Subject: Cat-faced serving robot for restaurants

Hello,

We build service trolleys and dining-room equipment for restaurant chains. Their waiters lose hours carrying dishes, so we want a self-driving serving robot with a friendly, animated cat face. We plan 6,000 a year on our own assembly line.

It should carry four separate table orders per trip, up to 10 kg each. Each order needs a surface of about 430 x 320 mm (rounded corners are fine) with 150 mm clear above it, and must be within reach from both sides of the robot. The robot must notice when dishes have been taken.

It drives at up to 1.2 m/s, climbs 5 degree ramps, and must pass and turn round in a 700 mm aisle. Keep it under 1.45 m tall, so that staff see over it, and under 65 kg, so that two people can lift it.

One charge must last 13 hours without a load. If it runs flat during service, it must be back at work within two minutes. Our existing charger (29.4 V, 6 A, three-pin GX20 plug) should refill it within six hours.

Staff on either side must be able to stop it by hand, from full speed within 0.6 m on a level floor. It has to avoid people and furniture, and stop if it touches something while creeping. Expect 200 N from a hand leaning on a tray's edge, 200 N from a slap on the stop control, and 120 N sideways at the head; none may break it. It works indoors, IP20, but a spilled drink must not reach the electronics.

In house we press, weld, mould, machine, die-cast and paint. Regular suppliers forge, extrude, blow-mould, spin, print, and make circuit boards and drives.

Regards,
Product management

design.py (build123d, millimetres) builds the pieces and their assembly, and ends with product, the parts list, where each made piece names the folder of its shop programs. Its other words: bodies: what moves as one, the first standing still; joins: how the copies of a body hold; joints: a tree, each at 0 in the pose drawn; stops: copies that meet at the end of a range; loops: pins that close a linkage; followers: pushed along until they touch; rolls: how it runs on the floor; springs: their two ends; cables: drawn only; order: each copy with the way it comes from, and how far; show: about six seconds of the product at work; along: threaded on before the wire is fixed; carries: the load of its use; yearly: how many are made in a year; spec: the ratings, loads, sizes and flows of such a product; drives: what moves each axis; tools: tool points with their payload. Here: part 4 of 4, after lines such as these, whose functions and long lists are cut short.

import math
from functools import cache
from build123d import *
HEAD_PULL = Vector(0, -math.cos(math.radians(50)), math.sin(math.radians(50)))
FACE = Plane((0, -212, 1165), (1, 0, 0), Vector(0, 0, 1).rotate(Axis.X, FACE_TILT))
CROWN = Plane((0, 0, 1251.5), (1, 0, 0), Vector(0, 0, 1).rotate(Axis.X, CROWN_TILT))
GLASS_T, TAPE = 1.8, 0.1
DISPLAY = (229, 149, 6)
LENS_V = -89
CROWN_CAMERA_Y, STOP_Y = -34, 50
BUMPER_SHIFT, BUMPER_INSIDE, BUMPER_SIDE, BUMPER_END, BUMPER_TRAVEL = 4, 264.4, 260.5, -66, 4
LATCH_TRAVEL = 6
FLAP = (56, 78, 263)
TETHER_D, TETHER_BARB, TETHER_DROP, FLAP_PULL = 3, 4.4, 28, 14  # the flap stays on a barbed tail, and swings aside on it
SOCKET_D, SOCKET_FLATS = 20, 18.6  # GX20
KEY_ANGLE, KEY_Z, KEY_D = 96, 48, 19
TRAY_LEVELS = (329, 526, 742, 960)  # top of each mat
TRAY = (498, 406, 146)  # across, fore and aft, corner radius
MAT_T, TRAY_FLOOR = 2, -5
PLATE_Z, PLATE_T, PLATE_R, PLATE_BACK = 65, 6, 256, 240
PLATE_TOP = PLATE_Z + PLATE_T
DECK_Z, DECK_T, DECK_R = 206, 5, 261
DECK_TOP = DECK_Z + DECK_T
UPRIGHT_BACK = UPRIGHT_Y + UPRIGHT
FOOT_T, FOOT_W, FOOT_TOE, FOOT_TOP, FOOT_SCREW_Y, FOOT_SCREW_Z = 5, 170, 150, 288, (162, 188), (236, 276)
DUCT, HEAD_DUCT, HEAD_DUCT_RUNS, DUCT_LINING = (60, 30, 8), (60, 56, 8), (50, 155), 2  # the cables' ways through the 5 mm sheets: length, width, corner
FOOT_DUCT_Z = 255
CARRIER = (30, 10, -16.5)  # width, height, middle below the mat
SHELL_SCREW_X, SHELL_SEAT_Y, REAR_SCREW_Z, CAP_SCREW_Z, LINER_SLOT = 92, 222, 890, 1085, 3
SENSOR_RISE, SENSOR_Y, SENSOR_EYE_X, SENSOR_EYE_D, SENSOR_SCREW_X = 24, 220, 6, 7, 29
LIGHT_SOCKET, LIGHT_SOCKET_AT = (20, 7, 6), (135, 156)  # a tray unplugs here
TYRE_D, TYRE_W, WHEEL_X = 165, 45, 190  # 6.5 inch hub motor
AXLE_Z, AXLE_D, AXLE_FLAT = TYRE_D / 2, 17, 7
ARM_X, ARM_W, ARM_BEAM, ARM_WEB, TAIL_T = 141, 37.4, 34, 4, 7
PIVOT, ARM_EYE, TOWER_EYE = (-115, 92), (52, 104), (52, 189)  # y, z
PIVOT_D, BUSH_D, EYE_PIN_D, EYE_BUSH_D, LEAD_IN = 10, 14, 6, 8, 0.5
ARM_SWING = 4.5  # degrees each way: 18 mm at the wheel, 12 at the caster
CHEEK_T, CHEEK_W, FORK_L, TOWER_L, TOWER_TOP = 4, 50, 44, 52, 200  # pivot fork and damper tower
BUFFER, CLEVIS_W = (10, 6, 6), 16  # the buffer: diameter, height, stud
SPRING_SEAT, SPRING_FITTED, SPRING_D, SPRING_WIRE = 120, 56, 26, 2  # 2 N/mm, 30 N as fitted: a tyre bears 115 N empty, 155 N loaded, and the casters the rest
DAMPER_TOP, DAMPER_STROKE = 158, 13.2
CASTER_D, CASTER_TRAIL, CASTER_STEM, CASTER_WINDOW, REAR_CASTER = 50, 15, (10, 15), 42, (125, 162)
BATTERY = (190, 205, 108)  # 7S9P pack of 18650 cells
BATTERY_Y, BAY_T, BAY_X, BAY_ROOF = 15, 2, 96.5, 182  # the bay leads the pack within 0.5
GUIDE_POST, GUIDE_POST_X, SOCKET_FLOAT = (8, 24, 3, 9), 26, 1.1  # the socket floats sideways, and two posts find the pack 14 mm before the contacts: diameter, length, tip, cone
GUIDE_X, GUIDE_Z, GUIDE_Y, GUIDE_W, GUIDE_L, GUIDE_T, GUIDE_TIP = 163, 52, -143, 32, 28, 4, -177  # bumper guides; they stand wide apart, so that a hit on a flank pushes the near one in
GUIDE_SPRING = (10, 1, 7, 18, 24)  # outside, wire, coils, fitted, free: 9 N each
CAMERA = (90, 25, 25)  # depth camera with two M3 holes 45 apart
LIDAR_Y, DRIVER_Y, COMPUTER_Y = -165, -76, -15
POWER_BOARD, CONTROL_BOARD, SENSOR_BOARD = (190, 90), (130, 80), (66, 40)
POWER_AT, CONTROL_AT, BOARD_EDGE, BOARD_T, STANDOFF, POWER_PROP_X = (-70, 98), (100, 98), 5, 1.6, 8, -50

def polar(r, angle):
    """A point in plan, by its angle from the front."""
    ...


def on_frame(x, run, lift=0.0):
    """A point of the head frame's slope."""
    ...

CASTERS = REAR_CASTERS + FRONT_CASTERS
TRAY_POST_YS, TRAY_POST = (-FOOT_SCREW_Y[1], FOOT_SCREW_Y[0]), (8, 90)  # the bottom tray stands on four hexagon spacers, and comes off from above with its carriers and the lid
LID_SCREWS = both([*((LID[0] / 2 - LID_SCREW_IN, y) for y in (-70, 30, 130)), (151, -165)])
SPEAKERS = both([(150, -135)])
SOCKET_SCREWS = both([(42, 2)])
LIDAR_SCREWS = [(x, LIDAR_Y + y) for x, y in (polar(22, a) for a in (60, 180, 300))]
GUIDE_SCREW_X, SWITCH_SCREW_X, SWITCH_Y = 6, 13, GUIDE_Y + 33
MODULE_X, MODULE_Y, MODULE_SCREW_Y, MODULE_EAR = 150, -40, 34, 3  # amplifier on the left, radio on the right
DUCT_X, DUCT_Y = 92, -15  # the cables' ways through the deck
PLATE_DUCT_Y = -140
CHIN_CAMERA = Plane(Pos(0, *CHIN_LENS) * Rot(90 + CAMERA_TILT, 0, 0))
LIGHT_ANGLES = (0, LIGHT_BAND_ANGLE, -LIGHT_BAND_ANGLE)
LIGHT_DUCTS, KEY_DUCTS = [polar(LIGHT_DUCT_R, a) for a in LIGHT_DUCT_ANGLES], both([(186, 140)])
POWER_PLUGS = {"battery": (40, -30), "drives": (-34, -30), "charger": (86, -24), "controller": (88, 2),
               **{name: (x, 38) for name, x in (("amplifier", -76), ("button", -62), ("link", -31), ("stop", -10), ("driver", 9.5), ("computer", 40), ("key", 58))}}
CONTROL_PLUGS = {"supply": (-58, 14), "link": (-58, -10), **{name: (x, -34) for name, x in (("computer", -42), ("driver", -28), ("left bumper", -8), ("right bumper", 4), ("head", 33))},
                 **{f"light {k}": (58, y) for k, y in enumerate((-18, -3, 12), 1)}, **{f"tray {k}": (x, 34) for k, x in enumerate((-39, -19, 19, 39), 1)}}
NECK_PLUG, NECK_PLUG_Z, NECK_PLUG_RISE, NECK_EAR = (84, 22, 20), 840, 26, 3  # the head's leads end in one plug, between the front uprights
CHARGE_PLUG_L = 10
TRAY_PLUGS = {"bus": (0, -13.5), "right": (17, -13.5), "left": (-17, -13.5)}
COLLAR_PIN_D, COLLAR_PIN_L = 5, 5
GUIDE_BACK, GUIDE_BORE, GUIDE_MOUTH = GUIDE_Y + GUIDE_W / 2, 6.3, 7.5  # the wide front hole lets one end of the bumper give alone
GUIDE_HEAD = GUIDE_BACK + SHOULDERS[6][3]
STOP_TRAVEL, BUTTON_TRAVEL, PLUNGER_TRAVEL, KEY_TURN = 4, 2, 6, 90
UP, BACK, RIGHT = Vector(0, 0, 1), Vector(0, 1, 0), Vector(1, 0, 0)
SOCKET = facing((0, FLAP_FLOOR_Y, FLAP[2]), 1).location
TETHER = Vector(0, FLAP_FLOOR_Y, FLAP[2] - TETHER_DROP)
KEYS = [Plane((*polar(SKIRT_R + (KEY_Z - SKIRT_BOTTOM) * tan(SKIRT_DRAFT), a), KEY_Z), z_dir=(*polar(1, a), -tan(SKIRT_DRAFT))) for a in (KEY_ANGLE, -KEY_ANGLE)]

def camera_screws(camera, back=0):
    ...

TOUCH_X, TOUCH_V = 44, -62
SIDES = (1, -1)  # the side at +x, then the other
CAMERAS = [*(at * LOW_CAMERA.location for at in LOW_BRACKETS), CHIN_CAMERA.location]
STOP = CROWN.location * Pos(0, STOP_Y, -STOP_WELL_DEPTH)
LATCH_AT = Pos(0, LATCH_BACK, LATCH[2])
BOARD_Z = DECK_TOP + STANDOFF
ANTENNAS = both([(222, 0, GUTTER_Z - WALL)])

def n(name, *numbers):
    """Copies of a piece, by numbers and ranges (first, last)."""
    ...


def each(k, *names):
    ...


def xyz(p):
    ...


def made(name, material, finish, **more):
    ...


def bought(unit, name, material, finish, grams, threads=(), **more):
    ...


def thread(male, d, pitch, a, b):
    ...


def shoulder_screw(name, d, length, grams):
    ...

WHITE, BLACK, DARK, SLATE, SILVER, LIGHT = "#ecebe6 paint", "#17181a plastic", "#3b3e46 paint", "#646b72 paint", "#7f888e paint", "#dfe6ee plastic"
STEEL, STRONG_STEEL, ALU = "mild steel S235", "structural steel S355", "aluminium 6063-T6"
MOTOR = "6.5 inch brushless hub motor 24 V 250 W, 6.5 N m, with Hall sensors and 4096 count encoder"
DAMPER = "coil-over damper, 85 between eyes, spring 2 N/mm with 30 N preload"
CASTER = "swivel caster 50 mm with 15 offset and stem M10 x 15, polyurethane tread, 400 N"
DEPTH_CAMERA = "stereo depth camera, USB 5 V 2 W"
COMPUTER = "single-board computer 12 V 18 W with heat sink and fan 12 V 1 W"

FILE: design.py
SCREEN = "10.1 inch touch display, LVDS, 12 V 4 W, bonded to a cover glass printed black, with USB touch controller 5 V 0.3 W"
STOP_BUTTON = "emergency stop button 22 mm, latching, twist to release, two normally closed contacts, 24 V 3 A"
KEY_SWITCH, POWER_SWITCH = "key switch 19 mm with detents and locating lug, 36 V 2 A", "push button 19 mm with return spring and locating lug, 36 V 2 A"
NECK_CONNECTOR, CHARGE_CONNECTOR = "keyed latching plug and socket, 50 poles with shielded pairs for LVDS and USB, 3 A", "charge socket GX20 with two flats and a keyed plug at its back, 3 pins, 10 A"
LIMIT_SWITCH, SLIDE_LATCH = "plunger limit switch with return spring, normally closed, 24 V 3 A", "flush slide latch with spring"
STANDARD = {  # the machine screws come with a patch of threadlocker, which these names can't say
    "ISO4762 M6x16": ["Post screw"], "ISO4762 M6x25": ["Pinch screw"], "ISO4762 M6x35": ["Nose screw"], "ISO4762 M6x40": ["Bumper stop screw"], "ISO4762 M5x10": ["Foot screw", "Upright screw"], "ISO4762 M5x16": ["Carrier screw"], "ISO4762 M5x20": ["Bottom carrier screw"],
    "ISO7380 M5x10": ["Fork screw"], "ISO7380 M4x12": ["Brow screw"], "ISO7380 M4x10": ["Tray screw", "Tower screw", "Bridge screw", "Frame screw"],
    "ISO7380 M4x8": ["Plate screw", "Underside screw", "Skirt screw", "Cover screw", "Liner screw", "Chin screw", "Head liner screw", "Neck socket screw"], "ISO7380 M4x6": ["Bay screw", "Speaker screw"],
    "ISO7380 M3x10": ["Lidar screw"], "ISO7380 M3x6": ["Camera screw", "Board screw", "Crown screw"],
    "TAPPING 4.2x16": ["Base screw", "Shell screw", "Hatch screw"], "TAPPING 4.2x13": ["Head screw"], "TAPPING 2.9x9.5": ["Sensor screw", "Latch screw", "Lid screw"],
    "ISO4035 M10": ["Caster nut"], "ISO7040 M8": ["Pivot nut"], "ISO7040 M5": ["Damper nut"], "ISO2338 4x10": ["Dowel"], "INSERT M5x10": ["Bumper insert"], "INSERT M4x8": ["Brow insert"]}
PIECES = [
    *(made(name, "ABS", WHITE) for name in ("Front shell", "Rear shell", "Spine cap", "Neck", "Front skirt", "Rear skirt", "Bumper", "Battery hatch")),
    *(made(name, "ABS", BLACK) for name in ("Front liner", "Rear liner", "Head liner", "Deck cover", "Tray")),
    *(made(name, "ABS", DARK) for name in ("Cowl", "Crown plate", "Crown hatch")),
    *(made(name, "ABS", SLATE) for name in ("Gap cover", "Hatch band")), made("Fascia", "ABS", SILVER),
    *(made(name, "PC", LIGHT) for name in ("Right ear light", "Left ear light", "Light band", "Tray light")),
    made("Chin window", "PC", "#08090b plastic"), made("Charge flap", "TPE", "#ecebe6 plastic"), made("Mat", "silicone", "#222326 plastic"), made("Lid gasket", "foam", "black rubber"),
    *(made(name, STEEL, "zinc steel") for name in ("Base plate", "Bridge", "Deck", "Foot", "Battery bay", "Damper tower", "Guide", "Low bracket", "Chin bracket")),
    *(made(name, STRONG_STEEL, "zinc steel") for name in ("Pivot fork", "Caster bracket", "Head frame")),
    *(made(name, ALU, "aluminium") for name in ("Post", "Front upright", "Rear upright", "Carrier", "Bottom carrier", "Bumper bar")),
    made("Service lid", "aluminium 5052-H32", "black paint"), made("Swing arm", "aluminium A380", "aluminium"), made("Bumper spring", "stainless steel 304", "stainless steel"),
    *(made(name, "FR4", "green plastic") for name in ("Power board", "Control board", "Tray board")),
    *({name: {"bought": size}} for size, names in STANDARD.items() for name in names),
    shoulder_screw("Pivot bolt", PIVOT_D, CHEEK_W, 46), shoulder_screw("Tower bolt", EYE_PIN_D, CHEEK_W, 15), shoulder_screw("Clevis bolt", EYE_PIN_D, CLEVIS_W, 8), shoulder_screw("Bumper bolt", 6, GUIDE_BACK - GUIDE_TIP, 15),
    shoulder_screw("Collar pin", COLLAR_PIN_D, COLLAR_PIN_L, 2.5), shoulder_screw("Socket pin", COLLAR_PIN_D, COLLAR_PIN_L, 2.5),
    bought("steel spacer 10.5 x 18 x 8", "Caster spacer", STEEL, "zinc steel", 11), bought("steel spacer 6.6 x 20 x 30", "Bumper stop", STEEL, "zinc steel", 66),
    bought("flanged bronze bush 10 x 14 x 12", "Pivot bush", "sintered bronze", "bronze", 8),
    bought("bronze bush 6 x 8 x 7", "Eye bush", "sintered bronze", "bronze", 1),
    bought("rubber buffer 10 x 6 with stud M4 x 6", "Droop buffer", "rubber", "black rubber", 2, [thread(True, 4, 0.7, UP * 0, UP * -BUFFER[2])]),
    bought("rubber grommet 10 x 14 for 6 mm plate", "Grommet", "rubber EPDM", "black rubber", 1),
    *(bought(f"rubber edge grommet for a window {size[0]} x {size[1]} in 5 mm sheet", name, "rubber EPDM", "black rubber", grams) for name, size, grams in (("Duct grommet", DUCT, 4), ("Head grommet", HEAD_DUCT, 5))),
    bought("hexagon spacer M3 x 8, male and female", "Standoff", "brass C360", "brass", 2, [thread(True, 3, 0.5, UP * 0, UP * -DECK_T), thread(False, 3, 0.5, UP * STANDOFF, UP * (STANDOFF - 6))]),
    bought("hexagon spacer M5 x 90, male and female", "Tray post", STEEL, "zinc steel", 39, [thread(True, 5, 0.8, UP * 0, UP * -(FOOT_T + DECK_T)), thread(False, 5, 0.8, UP * TRAY_POST[1], UP * (TRAY_POST[1] - 10))]),
    bought("self-adhesive closed-cell EPDM foam strip 2 x 5", "Collar seal", "foam", "black rubber", 1),
    bought(DAMPER, "Damper", "aluminium 6061-T6", "aluminium", 45), bought(DAMPER, "Damper rod", "steel C45", "chrome", 40), bought(DAMPER, "Damper spring", "spring steel", "#c0281e paint", 35),
    bought(MOTOR, "Motor axle", "steel C45", "zinc steel", 324), bought(MOTOR, "Motor collar", "steel C45", "zinc steel", 6), bought(MOTOR, "Motor stator", "electrical steel M400-50A", "blackened steel", 620),
    bought(MOTOR, "Motor windings", "copper", "copper", 480), bought(MOTOR, "Motor encoder", "FR4", "green plastic", 10),
    bought(MOTOR, "Motor yoke", STEEL, "steel", 247), bought(MOTOR, "Motor code ring", "bonded ferrite", "black plastic", 17),
    bought(MOTOR, "Motor shell", "aluminium A380", "black paint", 373), bought(MOTOR, "Motor magnets", "neodymium", "nickel", 150), bought(MOTOR, "Motor cover", "aluminium A380", "black paint", 140),
    bought(MOTOR, "Motor bearing", "bearing steel 100Cr6", "steel", 39), bought(MOTOR, "Motor seal", "rubber NBR", "black rubber", 2), bought(MOTOR, "Motor screw", "steel C45", "zinc steel", 0.6),
    bought(MOTOR, "Tyre", "rubber", "black rubber", 430),
    bought(CASTER, "Caster stem", STEEL, "zinc steel", 56, [thread(True, CASTER_STEM[0], 1.5, UP * PLATE_Z, UP * (PLATE_Z + CASTER_STEM[1]))]),
    bought(CASTER, "Caster fork", STEEL, "zinc steel", 56), bought(CASTER, "Caster wheel", "TPU", "#55585c plastic", 60),
    bought("lithium-ion battery pack 25.2 V 28.8 Ah with protection board and thermistor", "Battery", "ABS", "#232528 plastic", 5350),
    bought("keyed floating blind-mate battery connector with two guide posts, 4 poles, 30 A", "Battery socket", "PA6-GF30", "black plastic", 70),
    bought("two-channel servo driver 24 V, 15 A a channel and 30 A peak, CAN, with a 12 V logic supply and a quick-stop input with a torque limit; its dynamic brake runs on the logic supply, and without that its bridges are open", "Motor driver", "aluminium 6063-T6", "black paint", 430),
    bought(COMPUTER, "Computer", "FR4", "#1d4d33 plastic", 220), bought(COMPUTER, "Fan", "PBT-GF30", "black plastic", 18),
    bought("Wi-Fi and LoRa radio module, USB 5 V 1 W", "Radio", "aluminium 6063-T6", "aluminium", 60), bought("self-adhesive foil antenna", "Antenna", "FR4", "black plastic", 2),
    bought("stereo audio amplifier 24 V with remote-on input, 2 x 20 W peak", "Amplifier", "aluminium 6063-T6", "black paint", 70), bought("boxed loudspeaker 4 ohm 20 W", "Speaker", "ABS", "black plastic", 130),
    bought("360 degree lidar, USB 5 V 2.5 W", "Lidar", "PC", "#101114 plastic", 190, [thread(False, 3, 0.5, (x, y - LIDAR_Y, 0), (x, y - LIDAR_Y, -6)) for x, y in LIDAR_SCREWS]),
    bought(DEPTH_CAMERA, "Depth camera", "aluminium A380", "#0b0c0e plastic", 70, [thread(False, 3, 0.5, p, p + UP * 4) for p in camera_screws(Plane.XY)]),
    bought(DEPTH_CAMERA, "Lens ring", "aluminium 6061-T6", "aluminium", 0.3),
    bought("infrared positioning camera, USB 5 V 1.5 W", "Crown camera", "ABS", "#0b0c0e plastic", 30), bought("camera module, USB 5 V 0.5 W", "Face camera", "ABS", "#5d6168 plastic", 3),
    bought(SCREEN, "Face glass", "glass", "#0c0d12 plastic", 230), bought(SCREEN, "Display", "glass", "black plastic", 210), bought(SCREEN, "Touch controller", "FR4", "green plastic", 3),
    bought("ring of six microphones, USB 5 V 0.5 W", "Microphones", "FR4", "green plastic", 12), bought("capacitive touch foil 12 V 0.1 W with LED outputs", "Touch pad", "PET", "copper", 4),
    *(bought("LED module 12 V 0.3 W", name, "PC", LIGHT, 1) for name in ("Right ear LED", "Left ear LED")),
    bought("self-adhesive addressable RGB LED strip 12 V 2 W", "Base LED strip", "PET", "#7fc4ff plastic", 5), bought("self-adhesive side LED strip 12 V 1 W", "Tray LED strip", "PET", "#7fc4ff plastic", 3),
    bought("wire-to-wire plug and socket, 2 poles, 3 A, in a self-adhesive holder", "Light socket", "PA6", "black plastic", 1),
    bought(LIMIT_SWITCH, "Bumper switch", "PA6-GF30", "black plastic", 22), bought(LIMIT_SWITCH, "Switch plunger", "acetal (POM)", "#c0281e plastic", 0.5),
    *(bought(unit, name, "stainless steel 304", "stainless steel", 22, [thread(True, KEY_D, 1, UP * 0, UP * -14)]) for unit, name in ((KEY_SWITCH, "Key switch"), (POWER_SWITCH, "Power switch"))),
    bought(KEY_SWITCH, "Key barrel", "stainless steel 304", "stainless steel", 6), bought(POWER_SWITCH, "Power button", "stainless steel 304", "stainless steel", 4),
    bought("panel nut M19 x 1", "Switch nut", "brass C360", "nickel", 4, [thread(False, KEY_D, 1, UP * 0, UP * 3)]),
    bought(STOP_BUTTON, "Stop switch", "PA6", "#e0b020 plastic", 24, [thread(True, 22, 1, UP * 0, UP * -12)]), bought(STOP_BUTTON, "Stop cap", "PA6", "#c0281e plastic", 8),
    bought("panel nut M22 x 1", "Stop nut", "PA6", "black plastic", 2, [thread(False, 22, 1, UP * 0, UP * 5)]),
    bought(CHARGE_CONNECTOR, "Charge socket", "zinc", "nickel", 22, [thread(True, SOCKET_D, 1, UP * 0, UP * -12)]), bought(CHARGE_CONNECTOR, "Charge plug", "PA6", "black plastic", 3),
    bought(NECK_CONNECTOR, "Neck socket", "PBT-GF30", "black plastic", 35), bought(NECK_CONNECTOR, "Neck plug", "PBT-GF30", "black plastic", 30),
    bought("panel nut M20 x 1", "Socket nut", "brass C360", "nickel", 4, [thread(False, SOCKET_D, 1, UP * 0, UP * 3)]),
    bought(SLIDE_LATCH, "Latch", "PA6-GF30", "#e4e3de plastic", 34), bought(SLIDE_LATCH, "Latch slider", "PA6-GF30", "#e4e3de plastic", 12)]

STATOR = ("Motor axle", "Motor collar", "Motor stator", "Motor windings", "Motor encoder")
ROTOR = ("Motor shell", "Motor yoke", "Motor magnets", "Motor cover", "Motor code ring", "Motor seal", "Tyre")
BODIES = {"frame": ["Base plate-1"], "bumper": ["Bumper-1", "Bumper bar-1", *n("Bumper insert", 1, 2), *n("Bumper bolt", 1, 2)],
          "battery": [*each(1, "Battery", "Battery hatch", "Hatch band", "Latch"), *n("Latch screw", (1, 4)), *n("Hatch screw", (1, 4))], "latch": ["Latch slider-1"],
          "socket": ["Battery socket-1"], "flap": ["Charge flap-1"], "stop": ["Stop cap-1"], "key": ["Key barrel-1"], "button": ["Power button-1"]}
JOINS = [[*each(1, a, b), "glue"] for a, b in (
    ("Face glass", "Cowl"), ("Face camera", "Face glass"), ("Touch pad", "Cowl"), ("Right ear light", "Cowl"), ("Left ear light", "Cowl"),
    ("Right ear LED", "Right ear light"), ("Left ear LED", "Left ear light"), ("Crown plate", "Cowl"), ("Microphones", "Crown plate"), ("Chin window", "Neck"), ("Hatch band", "Battery hatch"),
    ("Bumper bar", "Bumper"))]
JOINS += [[copy, "Deck-1", "glue"] for copy in n("Light band", (1, 3)) + n("Base LED strip", (1, 3))] + [[copy, "Deck cover-1", "glue"] for copy in n("Antenna", 1, 2) + n("Collar seal", 1, 2)]
JOINS += [[copy, f"Tray-{k}", "glue"] for k in range(1, 5) for name in ("Tray light", "Tray LED strip", "Light socket") for copy in n(name, 2 * k - 1, 2 * k)]
JOINS += [[f"Mat-{k}", f"Tray-{k}", "rests"] for k in range(1, 5)] + [["Lid gasket-1", "Deck cover-1", "glue"]]
JOINS += [[copy, host, "press"] for span, host in (((1, 4), "Base plate-1"), ((5, 8), "Deck-1")) for copy in n("Dowel", span)]
JOINS += [[copy, host, "press"] for name, host in (("Bumper insert", "Bumper-1"), ("Brow insert", "Cowl-1")) for copy in n(name, 1, 2)]


def joint(name, kind, on, moves, at, axis, span=None, **more):
    return {"name": name, "type": kind, "on": on, "moves": moves, "at": xyz(at), "axis": xyz(axis), **({"range": span} if span else {}), **more}


def stop(name, at, a, b):
    return {"joint": name, "at": at, "between": [a, b]}


JOINTS = [
    joint("bumper", "slide", "frame", "bumper", (0, GUIDE_Y, GUIDE_Z), BACK, [0, BUMPER_TRAVEL]),
    joint("latch", "slide", "battery", "latch", LATCH_AT.position, -UP, [0, LATCH_TRAVEL], holds_by=["Latch-1", "Latch slider-1"]),
    joint("battery", "slide", "frame", "battery", (0, BATTERY_Y, PLATE_TOP + BATTERY[2] / 2), BACK, [0, 260], comes_out=True, after={"latch": LATCH_TRAVEL}),
    joint("socket", "slide", "frame", "socket", (0, SOCKET_SCREWS[0][1], PLATE_TOP), RIGHT, [-SOCKET_FLOAT, SOCKET_FLOAT], after={"latch": LATCH_TRAVEL, "battery": 2 * GUIDE_POST[1]}),
    joint("flap", "slide", "frame", "flap", TETHER, BACK, [0, FLAP_PULL], holds_by=["Charge flap-1", "Rear shell-1"]),
    joint("stop", "slide", "frame", "stop", STOP.position, -CROWN.z_dir, [0, STOP_TRAVEL], holds_by=["Stop switch-1", "Stop cap-1"]),
    joint("key", "hinge", "frame", "key", KEYS[0].origin, -KEYS[0].z_dir, [0, KEY_TURN], holds_by=["Key switch-1", "Key barrel-1"]),
    joint("button", "slide", "frame", "button", KEYS[1].origin, -KEYS[1].z_dir, [0, BUTTON_TRAVEL], holds_by=["Power switch-1", "Power button-1"])]
STOPS = [stop("bumper", 0, "Bumper bolt-1", "Guide-1"), stop("bumper", BUMPER_TRAVEL, "Bumper bar-1", "Bumper stop-1"), stop("stop", STOP_TRAVEL, "Stop cap-1", "Stop switch-1"),
         stop("latch", LATCH_TRAVEL, "Latch slider-1", "Latch-1"), stop("button", BUTTON_TRAVEL, "Power button-1", "Power switch-1"), stop("flap", FLAP_PULL, "Charge flap-1", "Rear shell-1"),
         *(stop("socket", s * SOCKET_FLOAT, "Battery socket-1", "Socket pin-1") for s in SIDES)]
LOOPS, SPRINGS, DRIVES, FOLLOWERS, WHEELS = [], [], [], [], []
for k, (side, s) in enumerate(zip(("right", "left"), SIDES), 1):
    arm, wheel, damper, piston, plunger = (f"{side} {name}" for name in ("arm", "wheel", "damper", "damper rod", "plunger"))
    x = s * ARM_X
    BODIES |= {arm: [*each(k, "Swing arm", "Eye bush", "Pinch screw", "Caster bracket", "Caster spacer", *STATOR), *n("Pivot bush", 2 * k - 1, 2 * k), *n("Nose screw", k, k + 2), f"Caster stem-{k + 2}"],
               wheel: [*each(k, *ROTOR), *n("Motor bearing", 2 * k - 1, 2 * k), *n("Motor screw", (6 * k - 5, 6 * k))],
               damper: [*each(k, "Damper", "Clevis bolt"), f"Damper nut-{k + 2}"], piston: [f"Damper rod-{k}"], plunger: [f"Switch plunger-{k}"]}
    JOINS += [[copy, f"Swing arm-{k}", "press"] for copy in (*n("Pivot bush", 2 * k - 1, 2 * k), f"Eye bush-{k}")] + [[f"Motor axle-{k}", f"Swing arm-{k}", "clamp"]]
    JOINTS += [joint(arm, "hinge", "frame", arm, (x, *PIVOT), RIGHT, [-ARM_SWING, ARM_SWING]), joint(wheel, "hinge", arm, wheel, (s * WHEEL_X, 0, AXLE_Z), RIGHT),
               joint(damper, "hinge", arm, damper, (x, *ARM_EYE), RIGHT, [-8, 8]), joint(piston, "slide", damper, piston, (x, *TOWER_EYE), UP, [-DAMPER_STROKE - 0.2, DAMPER_STROKE + 0.2]),
               joint(plunger, "slide", "frame", plunger, (s * GUIDE_X, GUIDE_HEAD, GUIDE_Z), BACK, [0, BUMPER_TRAVEL])]
    STOPS += [stop(arm, -ARM_SWING, f"Swing arm-{k}", f"Droop buffer-{k}"), stop(arm, ARM_SWING, f"Damper-{k}", f"Damper rod-{k}")]
    LOOPS += [{"between": [piston, "frame"], "at": [x, *TOWER_EYE], "axis": xyz(RIGHT)}]
    SPRINGS += [{"copy": f"Damper spring-{k}", "from": [damper, [x, ARM_EYE[0], SPRING_SEAT]], "to": [piston, [x, ARM_EYE[0], SPRING_SEAT + SPRING_FITTED]]},
                {"copy": f"Bumper spring-{k}", "from": ["bumper", [s * GUIDE_X, GUIDE_TIP, GUIDE_Z]], "to": ["frame", [s * GUIDE_X, GUIDE_TIP + GUIDE_SPRING[3], GUIDE_Z]]}]
    DRIVES += [{"joint": wheel, "by": each(k, "Motor stator", "Motor magnets"), "rated": 6.5, "peak": 16, "speed": 840, "brake": False}]  # 1.2 m/s
    FOLLOWERS += [{"joint": plunger, "between": each(k, "Switch plunger", "Bumper bolt"), "toward": -1}]
    WHEELS += [[wheel, f"Tyre-{k}"]]
for k, ((x, y), host) in enumerate(zip(CASTERS, ("frame", "frame", "right arm", "left arm")), 1):
    fork, wheel = f"caster {k}", f"caster wheel {k}"
    BODIES |= {fork: [f"Caster fork-{k}"], wheel: [f"Caster wheel-{k}"]}
    JOINTS += [joint(fork, "hinge", host, fork, (x, y, PLATE_Z), UP), joint(wheel, "hinge", fork, wheel, (x, y + CASTER_TRAIL, CASTER_D / 2), RIGHT)]
    WHEELS += [[wheel, f"Caster wheel-{k}"]]


def put(copies, way=None, travel=40, path=None):
    copies = [copies] if isinstance(copies, str) else copies
    return {"put": copies, **({"path": [xyz(move) for move in path]} if path else {"from": xyz(way), "travel": travel} if way is not None else {})}


def group(name, *steps):
    return {"group": name, "steps": list(steps)}


def drive_steps(k, s):
    """One wheel with its arm and damper, and its way onto the base plate."""
    out, pair = RIGHT * s, (2 * k - 1, 2 * k)
    motor = [*each(k, *STATOR, *ROTOR), *n("Motor bearing", *pair), *n("Motor screw", (6 * k - 5, 6 * k))]
    return [group(f"drive {k}", put(f"Swing arm-{k}"), put(f"Pivot bush-{pair[0]}", RIGHT), put(f"Pivot bush-{pair[1]}", -RIGHT), put(f"Eye bush-{k}", RIGHT),
                  put(f"Caster bracket-{k}", -UP), put(n("Nose screw", k, k + 2), UP),
                  put(each(k, "Damper", "Damper rod", "Damper spring"), UP), put(f"Clevis bolt-{k}", -out), put(f"Damper nut-{k + 2}", out), put(motor, out, 60), put(f"Pinch screw-{k}", -BACK)),
            put(f"@drive {k}", UP, 150), put(f"Pivot bolt-{k}", -out, 70), put(f"Pivot nut-{k}", out, 20),
            group(f"tower {k}", put(f"Damper tower-{k}"), put(f"Droop buffer-{k}", UP, 10)), put(f"@tower {k}", BACK, 70), put(n("Tower screw", k, 2 + k), -UP),
            put(f"Tower bolt-{k}", -out, 70), put(f"Damper nut-{k}", out, 20)]


def camera_steps(k, bracket):
    look = Plane(CAMERAS[k - 1]).z_dir
    return group(f"camera {k}", put(bracket), put([f"Depth camera-{k}", *n("Lens ring", (3 * k - 2, 3 * k))], look), put(n("Camera screw", 2 * k - 1, 2 * k), -look, 15))


def caster(k):
    return each(k, "Caster stem", "Caster fork", "Caster wheel")


def tray_parts(k):
    return [put(f"Tray-{k}"), *(put(n(name, 2 * k - 1, 2 * k), -UP) for name in ("Tray LED strip", "Tray light", "Light socket"))]


def tray_steps(k):
    """An upper tray is screwed to its carriers on the bench, and goes in from the rear while that column is open."""
    pair = (2 * k - 3, 2 * k - 2)
    return [group(f"tray {k}", *tray_parts(k), put(n("Carrier", *pair), -UP), put(n("Tray screw", (4 * k - 3, 4 * k)), UP)),
            put(f"@tray {k}", BACK, 500), put(n("Carrier screw", *pair), -BACK, 50)]


FROM_THE_SIDE = [UP * 20, RIGHT * 520]
ORDER = [
    put("Base plate-1"), put(n("Grommet", (1, 3)), UP, 15), put(n("Dowel", (1, 4)), UP), put(n("Pivot fork", 1, 2), UP), put(n("Fork screw", (1, 4)), UP),
    put("Battery socket-1", UP), put(n("Socket pin", 1, 2), UP), put("Battery bay-1", UP, 140), put(n("Bay screw", (1, 4)), UP), *drive_steps(1, 1), *drive_steps(2, -1), put(n("Bridge", 1, 2), -UP), put(n("Bridge screw", (1, 4)), -UP),
    put(caster(1), -UP), put(caster(2), -UP), put(n("Caster nut", 1, 2), UP), put(n("Caster spacer", 1, 2), -UP), put(caster(3), -UP), put(caster(4), -UP),
    put("Motor driver-1", UP, 140), camera_steps(1, "Low bracket-1"), put("@camera 1", UP, 60), camera_steps(2, "Low bracket-2"), put("@camera 2", UP, 60), put(n("Plate screw", (1, 8)), UP, 15),
    put(n("Post", (1, 4)), UP), put(n("Post screw", (1, 4)), -UP), put("Fascia-1", -BACK, 120), put(n("Base screw", 1, 2), -UP),
    put(n("Guide", 1, 2), -UP), put(n("Underside screw", (1, 4)), -UP), put("Front skirt-1", -UP, 140), put([*n("Skirt screw", 1, 2), *n("Underside screw", (9, 11))], -UP, 60),
    put(n("Bumper stop", (1, 4)), -UP), put(n("Bumper stop screw", (1, 4)), -UP, 50),
    group("bumper", put("Bumper-1"), put("Bumper bar-1", BACK, 220), put(n("Bumper insert", 1, 2), BACK, 15)), put(n("Bumper spring", 1, 2), -BACK), put("@bumper", -BACK, 220), put(n("Bumper bolt", 1, 2), BACK, 65),
    *(put(each(k, "Bumper switch", "Switch plunger"), -UP) for k in (1, 2)), put(n("Underside screw", (5, 8)), -UP),
    group("rear skirt", put("Rear skirt-1"), put(each(1, "Key switch", "Key barrel"), KEYS[0].z_dir), put("Switch nut-1", -KEYS[0].z_dir), put(each(1, "Power switch", "Power button"), KEYS[1].z_dir), put("Switch nut-2", -KEYS[1].z_dir)),
    put("@rear skirt", -UP, 170), put(n("Skirt screw", (3, 6)), -UP, 60),
    group("deck", put("Deck-1"), put(n("Dowel", (5, 8)), UP), put(n("Collar pin", (1, 4)), UP), put("Gap cover-1", -UP), put(n("Base screw", (3, 6)), UP), put("Lidar-1", -BACK, 140), put(n("Lidar screw", (1, 3)), UP),
          *(put(f"{name}-{k}", path=[UP * -8, Vector(polar(120, a))]) for name in ("Base LED strip", "Light band") for k, a in enumerate(LIGHT_ANGLES, 1))),
    put("@deck", UP, 100), put(n("Post screw", (5, 8)), UP), put(n("Foot", 1, 2), UP), put(n("Foot screw", (1, 4)), UP), put(n("Tray post", (1, 4)), UP),
    put(n("Duct grommet", 1, 2), UP, 15), put("Duct grommet-3", BACK, 15), put("Duct grommet-4", -BACK, 15), put(n("Standoff", (1, 14)), UP),
    put(each(1, "Power board", "Control board", "Radio", "Amplifier"), UP), put(each(1, "Computer", "Fan"), UP), put(n("Board screw", (1, 18)), UP), put(n("Speaker", 1, 2), UP), put(n("Speaker screw", (1, 4)), UP),
    group("deck cover", put("Deck cover-1"), put(n("Antenna", 1, 2), -UP), put(n("Collar seal", 1, 2), -UP), put("Lid gasket-1", UP)), put("@deck cover", UP, 100), put(n("Cover screw", (1, 4)), UP, 110),
    put(n("Front upright", 1, 2), -BACK, 60), put(n("Upright screw", (1, 4)), -BACK), put("Front liner-1", path=[BACK * 10, UP * 6, BACK * 30]), put(n("Liner screw", (1, 4)), BACK),
    put("Neck socket-1", -BACK), put(n("Neck socket screw", 1, 2), -BACK), *(step for k in range(2, 5) for step in tray_steps(k)),
    group("rear liner", put("Rear liner-1"), put(n("Tray board", (1, 4)), BACK), put(n("Sensor screw", (1, 8)), BACK)), put("@rear liner", BACK),
    put(n("Rear upright", 1, 2), BACK, 60), put([*n("Upright screw", (5, 8)), *n("Carrier screw", (7, 12))], BACK, 50), put(n("Liner screw", (5, 8)), -BACK),
    camera_steps(3, "Chin bracket-1"),
    group("head frame", put("Head frame-1"), put(n("Head grommet", 1, 2), -HEAD_PULL, 15), put("@camera 3", -BACK, 60), put(n("Chin screw", 1, 2), -BACK), put("Crown camera-1", UP), put(n("Crown screw", 1, 2), UP)),
    group("face", put(each(1, "Face glass", "Display", "Touch controller")), put("Face camera-1", -FACE.z_dir)),
    *(group(f"{side} ear", put(f"{side.title()} ear light-1"), put(f"{side.title()} ear LED-1", RIGHT * -s)) for side, s in zip(("right", "left"), SIDES)),
    group("neck", put("Neck-1"), put("Chin window-1", -BACK)),
    group("crown", put("Crown plate-1"), put("Microphones-1", -CROWN.z_dir), put(each(1, "Stop switch", "Stop cap"), CROWN.z_dir), put("Stop nut-1", -CROWN.z_dir)),

    group("head", put("Cowl-1"), put(n("Brow insert", 1, 2), -HEAD_PULL, 15), put("@face", HEAD_PULL), put("@right ear", RIGHT), put("@left ear", -RIGHT), put("Touch pad-1", -UP), put("@neck", -HEAD_PULL, 80), put(n("Head screw", 1, 2), -HEAD_PULL),
          put("@head frame", -HEAD_PULL, 200), put("Crown hatch-1", HEAD_PULL), put("Head liner-1", -HEAD_PULL, 120), put([*n("Head screw", (3, 5)), *n("Brow screw", 1, 2), *n("Head liner screw", 1, 2)], -HEAD_PULL, 70),
          put("@crown", CROWN.z_dir, 60)),
    put("@head", UP, 200), put(n("Frame screw", (1, 4)), -BACK), put("Neck plug-1", UP, 15), put("Front shell-1", -BACK, 280), put(n("Shell screw", (1, 8)), BACK),
    group("rear shell", put("Rear shell-1"), put("Charge socket-1", BACK), put("Socket nut-1", -BACK), put("Charge plug-1", -BACK)), put("@rear shell", BACK, 280), put("Spine cap-1", BACK, 60), put(n("Shell screw", (9, 20)), -BACK),
    # The board bay stays open until every lead is plugged in
    put("Service lid-1", path=FROM_THE_SIDE), put(n("Lid screw", (1, len(LID_SCREWS))), UP), put(n("Bottom carrier", 1, 2), path=FROM_THE_SIDE), put(n("Bottom carrier screw", (1, 4)), UP),
    group("tray 1", *tray_parts(1)), put("@tray 1", path=FROM_THE_SIDE), put(n("Tray screw", (1, 4)), UP), put(n("Mat", (1, 4)), path=FROM_THE_SIDE),
    group("battery", put("Battery hatch-1"), put(each(1, "Latch", "Latch slider"), -BACK), put(n("Latch screw", (1, 4)), -BACK), put("Hatch band-1", BACK),
          put("Battery-1", -BACK), put(n("Hatch screw", (1, 4)), -BACK)),
    # The latch's bolt travels with the drawer, and is held down until the drawer is home
    {**put("@battery", BACK, 270), "aside": {"Latch slider-1": xyz(UP * -LATCH_TRAVEL)}}, put("Charge flap-1", BACK)]


def cable(d, *points, finish="black rubber", first="frame"):
    """A cable through points; first is the body that it starts on."""
    points = [Vector(p) for p in points]
    steps = [(b - a).normalized() for a, b in zip(points, points[1:])]
    ways = [steps[0], *((a + b).normalized() for a, b in zip(steps, steps[1:])), steps[-1]]
    return {"d": d, "finish": finish, "through": [[first if k < 2 else "frame", xyz(p), xyz(way)] for k, (p, way) in enumerate(zip(points, ways))]}


def plug(board, name, rise):
    """Down onto a plug of the power board or the control board."""
    at, plugs = {"power": (POWER_AT, POWER_PLUGS), "control": (CONTROL_AT, CONTROL_PLUGS)}[board]
    foot = Vector(*at, BOARD_Z + BOARD_T) + Vector(plugs[name])
    return [foot + UP * rise, foot]


def arch(a, b, z):
    """From one upright plug over to another."""
    return [a[1], a[0], Vector(*tuple((a[0] + b[0]) / 2)[:2], z), *b]


def port(x, way, rise=12):
    """Down onto the computer's front (-1) or rear (1) row of sockets."""
    return [Vector(x, COMPUTER_Y + way * 47, BOARD_Z + 17 + z) for z in (rise, 0)]


def duct(side, y, x=0):
    return [Vector(side * DUCT_X + x, y, z) for z in (DECK_Z - 8, DECK_TOP + 8)]


def from_computer(x):
    return [*port(x, -1, 10)[::-1], (x, -90, 268)]


def to_head(d, x, start, end, finish, neck=((-219, 1010), (-219, 1050))):
    """Two leads: through the front foot and up the column to the neck socket, and from its plug into the head."""
    y = NECK_PLUG[1] / 2 - UPRIGHT_BACK
    column = [(-190, FOOT_DUCT_Z), (-208, FOOT_DUCT_Z), (-230, 278), (y, 300), (y, NECK_PLUG_Z - NECK_PLUG[2] / 2)]
    head = [(y, NECK_PLUG_Z + NECK_PLUG_RISE), (y, 930), *neck]
    return [cable(d, *start, *((x, *p) for p in column), finish=finish), cable(d, *((x, *p) for p in head), *end, finish=finish)]


def under_slope(x, *runs):
    return [on_frame(x, run, -14) for run in runs]


RED, GREY = "#b02a22 plastic", "#8a8d90 plastic"
SOCKET_TOP, PLUG_TOP = PLATE_TOP + 30, PLATE_TOP + 20
CABLES = [
    cable(8, (-12, 2, SOCKET_TOP), (-12, 2, 112), (-48, -2, 150), (-DUCT_X, -6, 190), (-DUCT_X, -6, 245), (-78, 30, 282), *plug("power", "battery", 26), finish=RED, first="socket"),
    cable(7, (-68, DRIVER_Y - 14, PLUG_TOP), (-68, DRIVER_Y - 14, 104), (-72, -58, 145), (-DUCT_X, -28, 190), (-DUCT_X, -28, 235), (-98, 18, 280), *plug("power", "drives", 26), finish=RED),
    *(cable(7, (s * (ARM_X - ARM_W / 2), 0, AXLE_Z), (s * 112, 0, AXLE_Z), (s * 84, -6, 108), (s * 72, -30, 140), (s * 68, DRIVER_Y + 18, 112), (s * 68, DRIVER_Y + 18, PLUG_TOP), first=f"{side} arm") for side, s in zip(("right", "left"), SIDES)),
    cable(4, (-68, DRIVER_Y + 2, PLUG_TOP), (-68, DRIVER_Y + 2, 106), (-84, -40, 150), *duct(-1, -17, -8), (-100, 10, 268), (-68, 96, 282), *plug("power", "driver", 26), finish=GREY),
    cable(4, (68, DRIVER_Y - 14, PLUG_TOP), (68, DRIVER_Y - 14, 110), (74, -62, 160), *duct(1, -30), (80, 20, 262), *plug("control", "driver", 18), finish=GREY),
    cable(6, (SOCKET * Pos(0, 0, -12 - CHARGE_PLUG_L)).position, (0, 200, FLAP[2]), (-34, 160, 276), (-40, 124, 284), (-4, 104, 278), *plug("power", "charger", 24), finish=RED),
    cable(4, *arch(plug("power", "controller", 10), plug("control", "supply", 10), 247)),
    cable(5, *plug("power", "link", 22)[::-1], (-80, 116, 268), (10, 88, 262), *plug("control", "link", 18), finish=GREY),
    cable(4, *arch(plug("power", "computer", 24), port(-34, 1, 9), 262)),
    cable(4, *plug("power", "amplifier", 16)[::-1], (-148, 84, 262), (-MODULE_X, 20, 226), (-MODULE_X, MODULE_Y + 28, 222)),
    cable(4, *arch(plug("control", "computer", 24), port(24, 1, 9), 264), finish=GREY),
    *(cable(3, *arch(port(s * 39, 1), [Vector(s * MODULE_X, MODULE_Y + 18, DECK_TOP + z) for z in (32, 18)], 272), finish=GREY) for s in SIDES),
    *(cable(3, *arch([Vector(-MODULE_X + 8 * s, MODULE_Y - 20, DECK_TOP + z) for z in (40, 18)], [Vector(x, y + 12, DECK_TOP + z) for z in (44, 32)], 288 if s > 0 else 274)) for s, (x, y) in zip(SIDES, SPEAKERS)),
    *(cable(1.5, (MODULE_X + 8 * s, MODULE_Y - 20, DECK_TOP + 18), (MODULE_X + 8 * s, MODULE_Y - 20, 245), *[(60, -84, 284), (-120, -60, 286)] * (s < 0), (s * 168, -16, 284), (x - s * 18, y - 10, z - 6), (x, y - 10, z - 1.6)) for s, (x, y, z) in zip(SIDES, ANTENNAS)),
    cable(4, *arch([Vector(0, LIDAR_Y, z) for z in (DECK_TOP + 8, DECK_Z)], port(38, -1), 246), finish=GREY),
    *(cable(4, (at * Pos(s * 45, 0, -14)).position, (at * Pos(s * 56, 0, -14)).position, (s * 108, -150, 112), (s * 74, -100, 128), (s * 72, -55, 175), *duct(s, -18, -6 * s), (s * 66, -36, 268), *port(s * 33, -1), finish=GREY) for s, at in zip(SIDES, CAMERAS)),
    *(cable(3, (s * (GUIDE_X - 8), SWITCH_Y + 16, GUIDE_Z), (s * (GUIDE_X - 20), SWITCH_Y + 16, GUIDE_Z), (s * 70, -116, GUIDE_Z), (s * 24, -134, 46), (s * 3, PLATE_DUCT_Y, 58), (s * 3, PLATE_DUCT_Y, 100), (40, -70, 130 + 2 * s), (DUCT_X + 4 * s, -10, 180), *duct(1, -6, 4 * s), (96 + 5 * s, 32, 262), *plug("control", f"{side} bumper", 20))
      for side, s in zip(("right", "left"), SIDES)),
    *(cable(3, (key.location * Pos(0, 0, -24)).position, (key.location * Pos(0, 0, -27)).position, (s * 226, 42, 48), (s * 222, 80, 46), (s * 192, 110, 46), (s * 186, 132, 48), (s * 186, 140, 61), (s * 186, 140, 82), (s * 164, 138, 125), (s * 128, 108, 172), (s * 106, 84, 190), (s * 104, 55, 194), (s * 100, 22, 194), (s * DUCT_X, 6, 208), (s * DUCT_X, 6, 230), (via, 62, 284), *plug("power", name, 24))
      for s, key, via, name in zip(SIDES, KEYS, (62, -114), ("key", "button"))),
    *(cable(3, *plug("control", f"light {k}", 20)[::-1], *way, (x * 0.97, y * 0.97, 250), (x, y, 230), (x, y, DECK_Z))
      for k, ((x, y), way) in enumerate(zip(LIGHT_DUCTS, ([(100, -20, 286), (14, -150, 246), (0, -200, 248), (0, -226, 249)], [(176, 10, 272), (176, -120, 268)], [(20, 20, 290), (-150, -90, 276)])), 1)),
    *to_head(5, 0, from_computer(0), [*under_slope(0, 32), on_frame(0, 58, -4), FACE.from_local_coords((0, -38, -GLASS_T - DISPLAY[2] - 3))], GREY),
    *to_head(3, 12, [*port(16, -1, 10)[::-1], (14, -90, 274)], [*under_slope(12, 28), on_frame(20, 50, -4), FACE.from_local_coords((TOUCH_X - 12, TOUCH_V + 8, -GLASS_T - DISPLAY[2] - 2))], GREY),
    *to_head(4, -24, from_computer(-24), [CHIN_CAMERA.from_local_coords((-24, -CAMERA[1] / 2, -14))], GREY, ((-230, 990), (-238, 1018))),
    *to_head(3, -8, from_computer(-8), [*under_slope(-8, 26), on_frame(-8, 34, 0), on_frame(-6, 24, 9), FACE.from_local_coords((-4, LENS_V + 6.5, -8))], GREY),
    *to_head(4, 8, from_computer(8), [*under_slope(8, 30, 135), on_frame(8, 160, 0), on_frame(8, 195, 12), (8, -75, 1238), (8, CROWN_CAMERA_Y - 16, 1238)], GREY),
    *to_head(3, -15, from_computer(-15), [*under_slope(-15, 30, 135), on_frame(-15, 160, 0), on_frame(-15, 195, 14), CROWN.from_local_coords((-15, -72, -BOARD_T))], GREY),
    *to_head(3, 23, [*plug("control", "head", 24)[::-1], (70, -40, 280)], [*under_slope(23, 30, 135), on_frame(23, 160, 0), on_frame(23, 180, 22), (23, -112, 1250.5)], "black rubber"),
    *to_head(4, 16, [*plug("power", "stop", 24)[::-1], (-74, 60, 290), (-30, -100, 284)], [*under_slope(16, 30, 70, 130, 190), (16, -70, 1215), (16, 0, 1215), (STOP * Pos(4, -9, -19)).position], RED),
    *(cable(2, (s * 50, -112, 1251), (s * 62, -104, 1250), (s * 96, -90, 1256), (s * 122, -88, 1270), (s * 134, -88, 1279.5)) for s in SIDES)]
for k, (z, x) in enumerate(zip(TRAY_LEVELS, (-24, -17, 17, 24)), 1):
    edge = z + SENSOR_RISE - SENSOR_BOARD[1] / 2
    CABLES.append(cable(3, *plug("control", f"tray {k}", 14)[::-1], (x / 2 + 40, 142 + k, FOOT_DUCT_Z), (x + 6, 172, FOOT_DUCT_Z), (x, 200, FOOT_DUCT_Z), (x, 216, FOOT_DUCT_Z + 2), (x, 228, 276), (x, 230, 290), *([(x, 230, edge - 70)] * (k > 1)), (0, SENSOR_Y - 2, edge - 10), (0, SENSOR_Y - 2, edge)))
    for s, name in zip(SIDES, ("right", "left")):
        x, low = TRAY_PLUGS[name][0], z + CARRIER[2] + 1
        inner, outer = (Vector(s * (LIGHT_SOCKET_AT[0] + end * LIGHT_SOCKET[0] / 2), LIGHT_SOCKET_AT[1], z + TRAY_FLOOR - LIGHT_SOCKET[2] / 2) for end in (-1, 1))
        CABLES += [cable(2, (x, SENSOR_Y - 2, edge), (x, SENSOR_Y - 2, edge - 5), (s * 38, 238, low + 4), (s * 52, 247.5, low), (s * 78, 247.5, low), (s * SHELL_SCREW_X, 232, low), (s * SHELL_SCREW_X, 210, low),
                         (s * SHELL_SCREW_X, 185, low), inner - RIGHT * s * 14, inner), cable(2, outer, (s * 190, 146, z - 8.5), (s * 213, 142.5, z - 8.5))]

product = {
    "name": "Cat-faced tray delivery robot",
    "yearly": 6000,
    "pieces": {name: entry for piece in PIECES for name, entry in piece.items()},
    "bodies": BODIES,
    "joins": JOINS,
    "joints": JOINTS,
    "stops": STOPS,
    "loops": LOOPS,
    "springs": SPRINGS,
    "followers": FOLLOWERS,
    "drives": DRIVES,
    "rolls": {"along": xyz(-BACK), "wheels": WHEELS},
    "tools": [{"on": f"Tray-{k}", "at": [0, 0, z], "payload_kg": 10} for k, z in enumerate(TRAY_LEVELS, 1)],
    "carries": [{"on": [f"Tray-{k}"], "newtons": 100} for k in range(1, 5)],
    # Rails, with their peak currents. Battery 25.2 V (23 to 29.4), fused at 25 A on the power board.
    # Charger, 6 A: through the rear socket, a blocking diode (the pins are dead without it) and a 7.5 A fuse. Its plug grounds the third pin, which takes the driver's enable away.
    # Behind a 7.5 A fuse and a MOSFET against reversal stand three converters of 3 A each, and the amplifier (25.2 V, 1.8 A) on its own 3 A fuse.
    # With the key on, the power button starts the converters; the controller holds them on, and lets go once the computer has shut down.
    # 12 V A, 1.9 A: computer, fan and display. 5 V, 2.6 A: the computer's USB ports, for lidar, cameras, touch screen, microphones and radio.
    # 12 V B, 1.7 A: relay coil, the driver's logic, and through the controller the tray boards, touch foil and LED strips.
    # These eight outputs share a limiter of 1.9 A, and each has its own 0.25 A resettable fuse: a shorted light draws 2.3 A from the converter at most, and is shed.
    # Drives 25.2 V, 16 A: the power board's relay feeds the motor driver, which is charged through 22 ohm before it closes.
    # The driver's enable runs through one contact of the stop button and a switch that the controller holds; the controller reads both contacts, and the voltage behind the relay.
    # When enable drops the driver brakes at 1.7 m/s2 (0.7 s from full speed, 0.8 fully loaded) with 5.6 N m a wheel or 136 N at most, and a timer opens the relay after 2 s.
    # With 10 kg on each of the top two trays the rear casters lift at 2.3 m/s2 or 175 N (150 N with the dishes 50 forward), so the torque limit keeps them down on a ramp as well.
    # After a stop the controller gives enable again only on a touch of the screen. It reads each bumper switch, brakes, and then only turns on the spot until the switch is free. It never drives backwards.
    # Stopped, the driver shorts the windings for as long as its logic has power, so the robot only creeps on a ramp.
    # Off or flat, the windings are open: about 11 N push it, and it is parked on the level. The controller parks it before the pack's protection cuts out.
    # The controller reads the power button, battery voltage, tray sensors and touch foil, colours each base light, dims the trays' lights, and commands the driver over CAN.
    # Mean power, in W: computer 9, display 4, sensors and radio 11, controller, relay and driver 3, lights 3, so 35 from the pack; sound 1; driving for a third of the time 12.
    # On the power board the stop button's lead ends in a 4-way JST XH plug, the driver's in a 6-way XH and the computer's in a 4-way VH, so none fits another's header.
    "cables": CABLES,
    "order": ORDER,
    "spec": {"size": [537, 565, 1290], "grams": 55000, "volts": 25.2, "watts": 50, "run_hours": 13, "ip": 20,
             "loads": [{"on": "Stop cap-1", "newtons": 200, "way": xyz(-UP), "at": xyz(STOP.position)},  # a slap on the stop button
                       {"on": "Tray-4", "newtons": 200, "way": xyz(-UP), "at": [TRAY[0] / 2 - 10, 0, TRAY_LEVELS[3]]},  # a hand that leans on a tray's edge
                       {"on": "Cowl-1", "newtons": 120, "way": xyz(RIGHT), "at": [-140, -70, 1260]}]},  # a shove at the head, more than tips the robot (40 N empty, 90 N loaded)
    "show": [{"light": True, "seconds": 0.5}, {"move": {"roll": 350}, "seconds": 1.1}, {"move": {"stop": STOP_TRAVEL}, "seconds": 0.4}, {"move": {"stop": 0}, "seconds": 0.4},
             {"move": {"roll": 700}, "seconds": 1.1}],
}
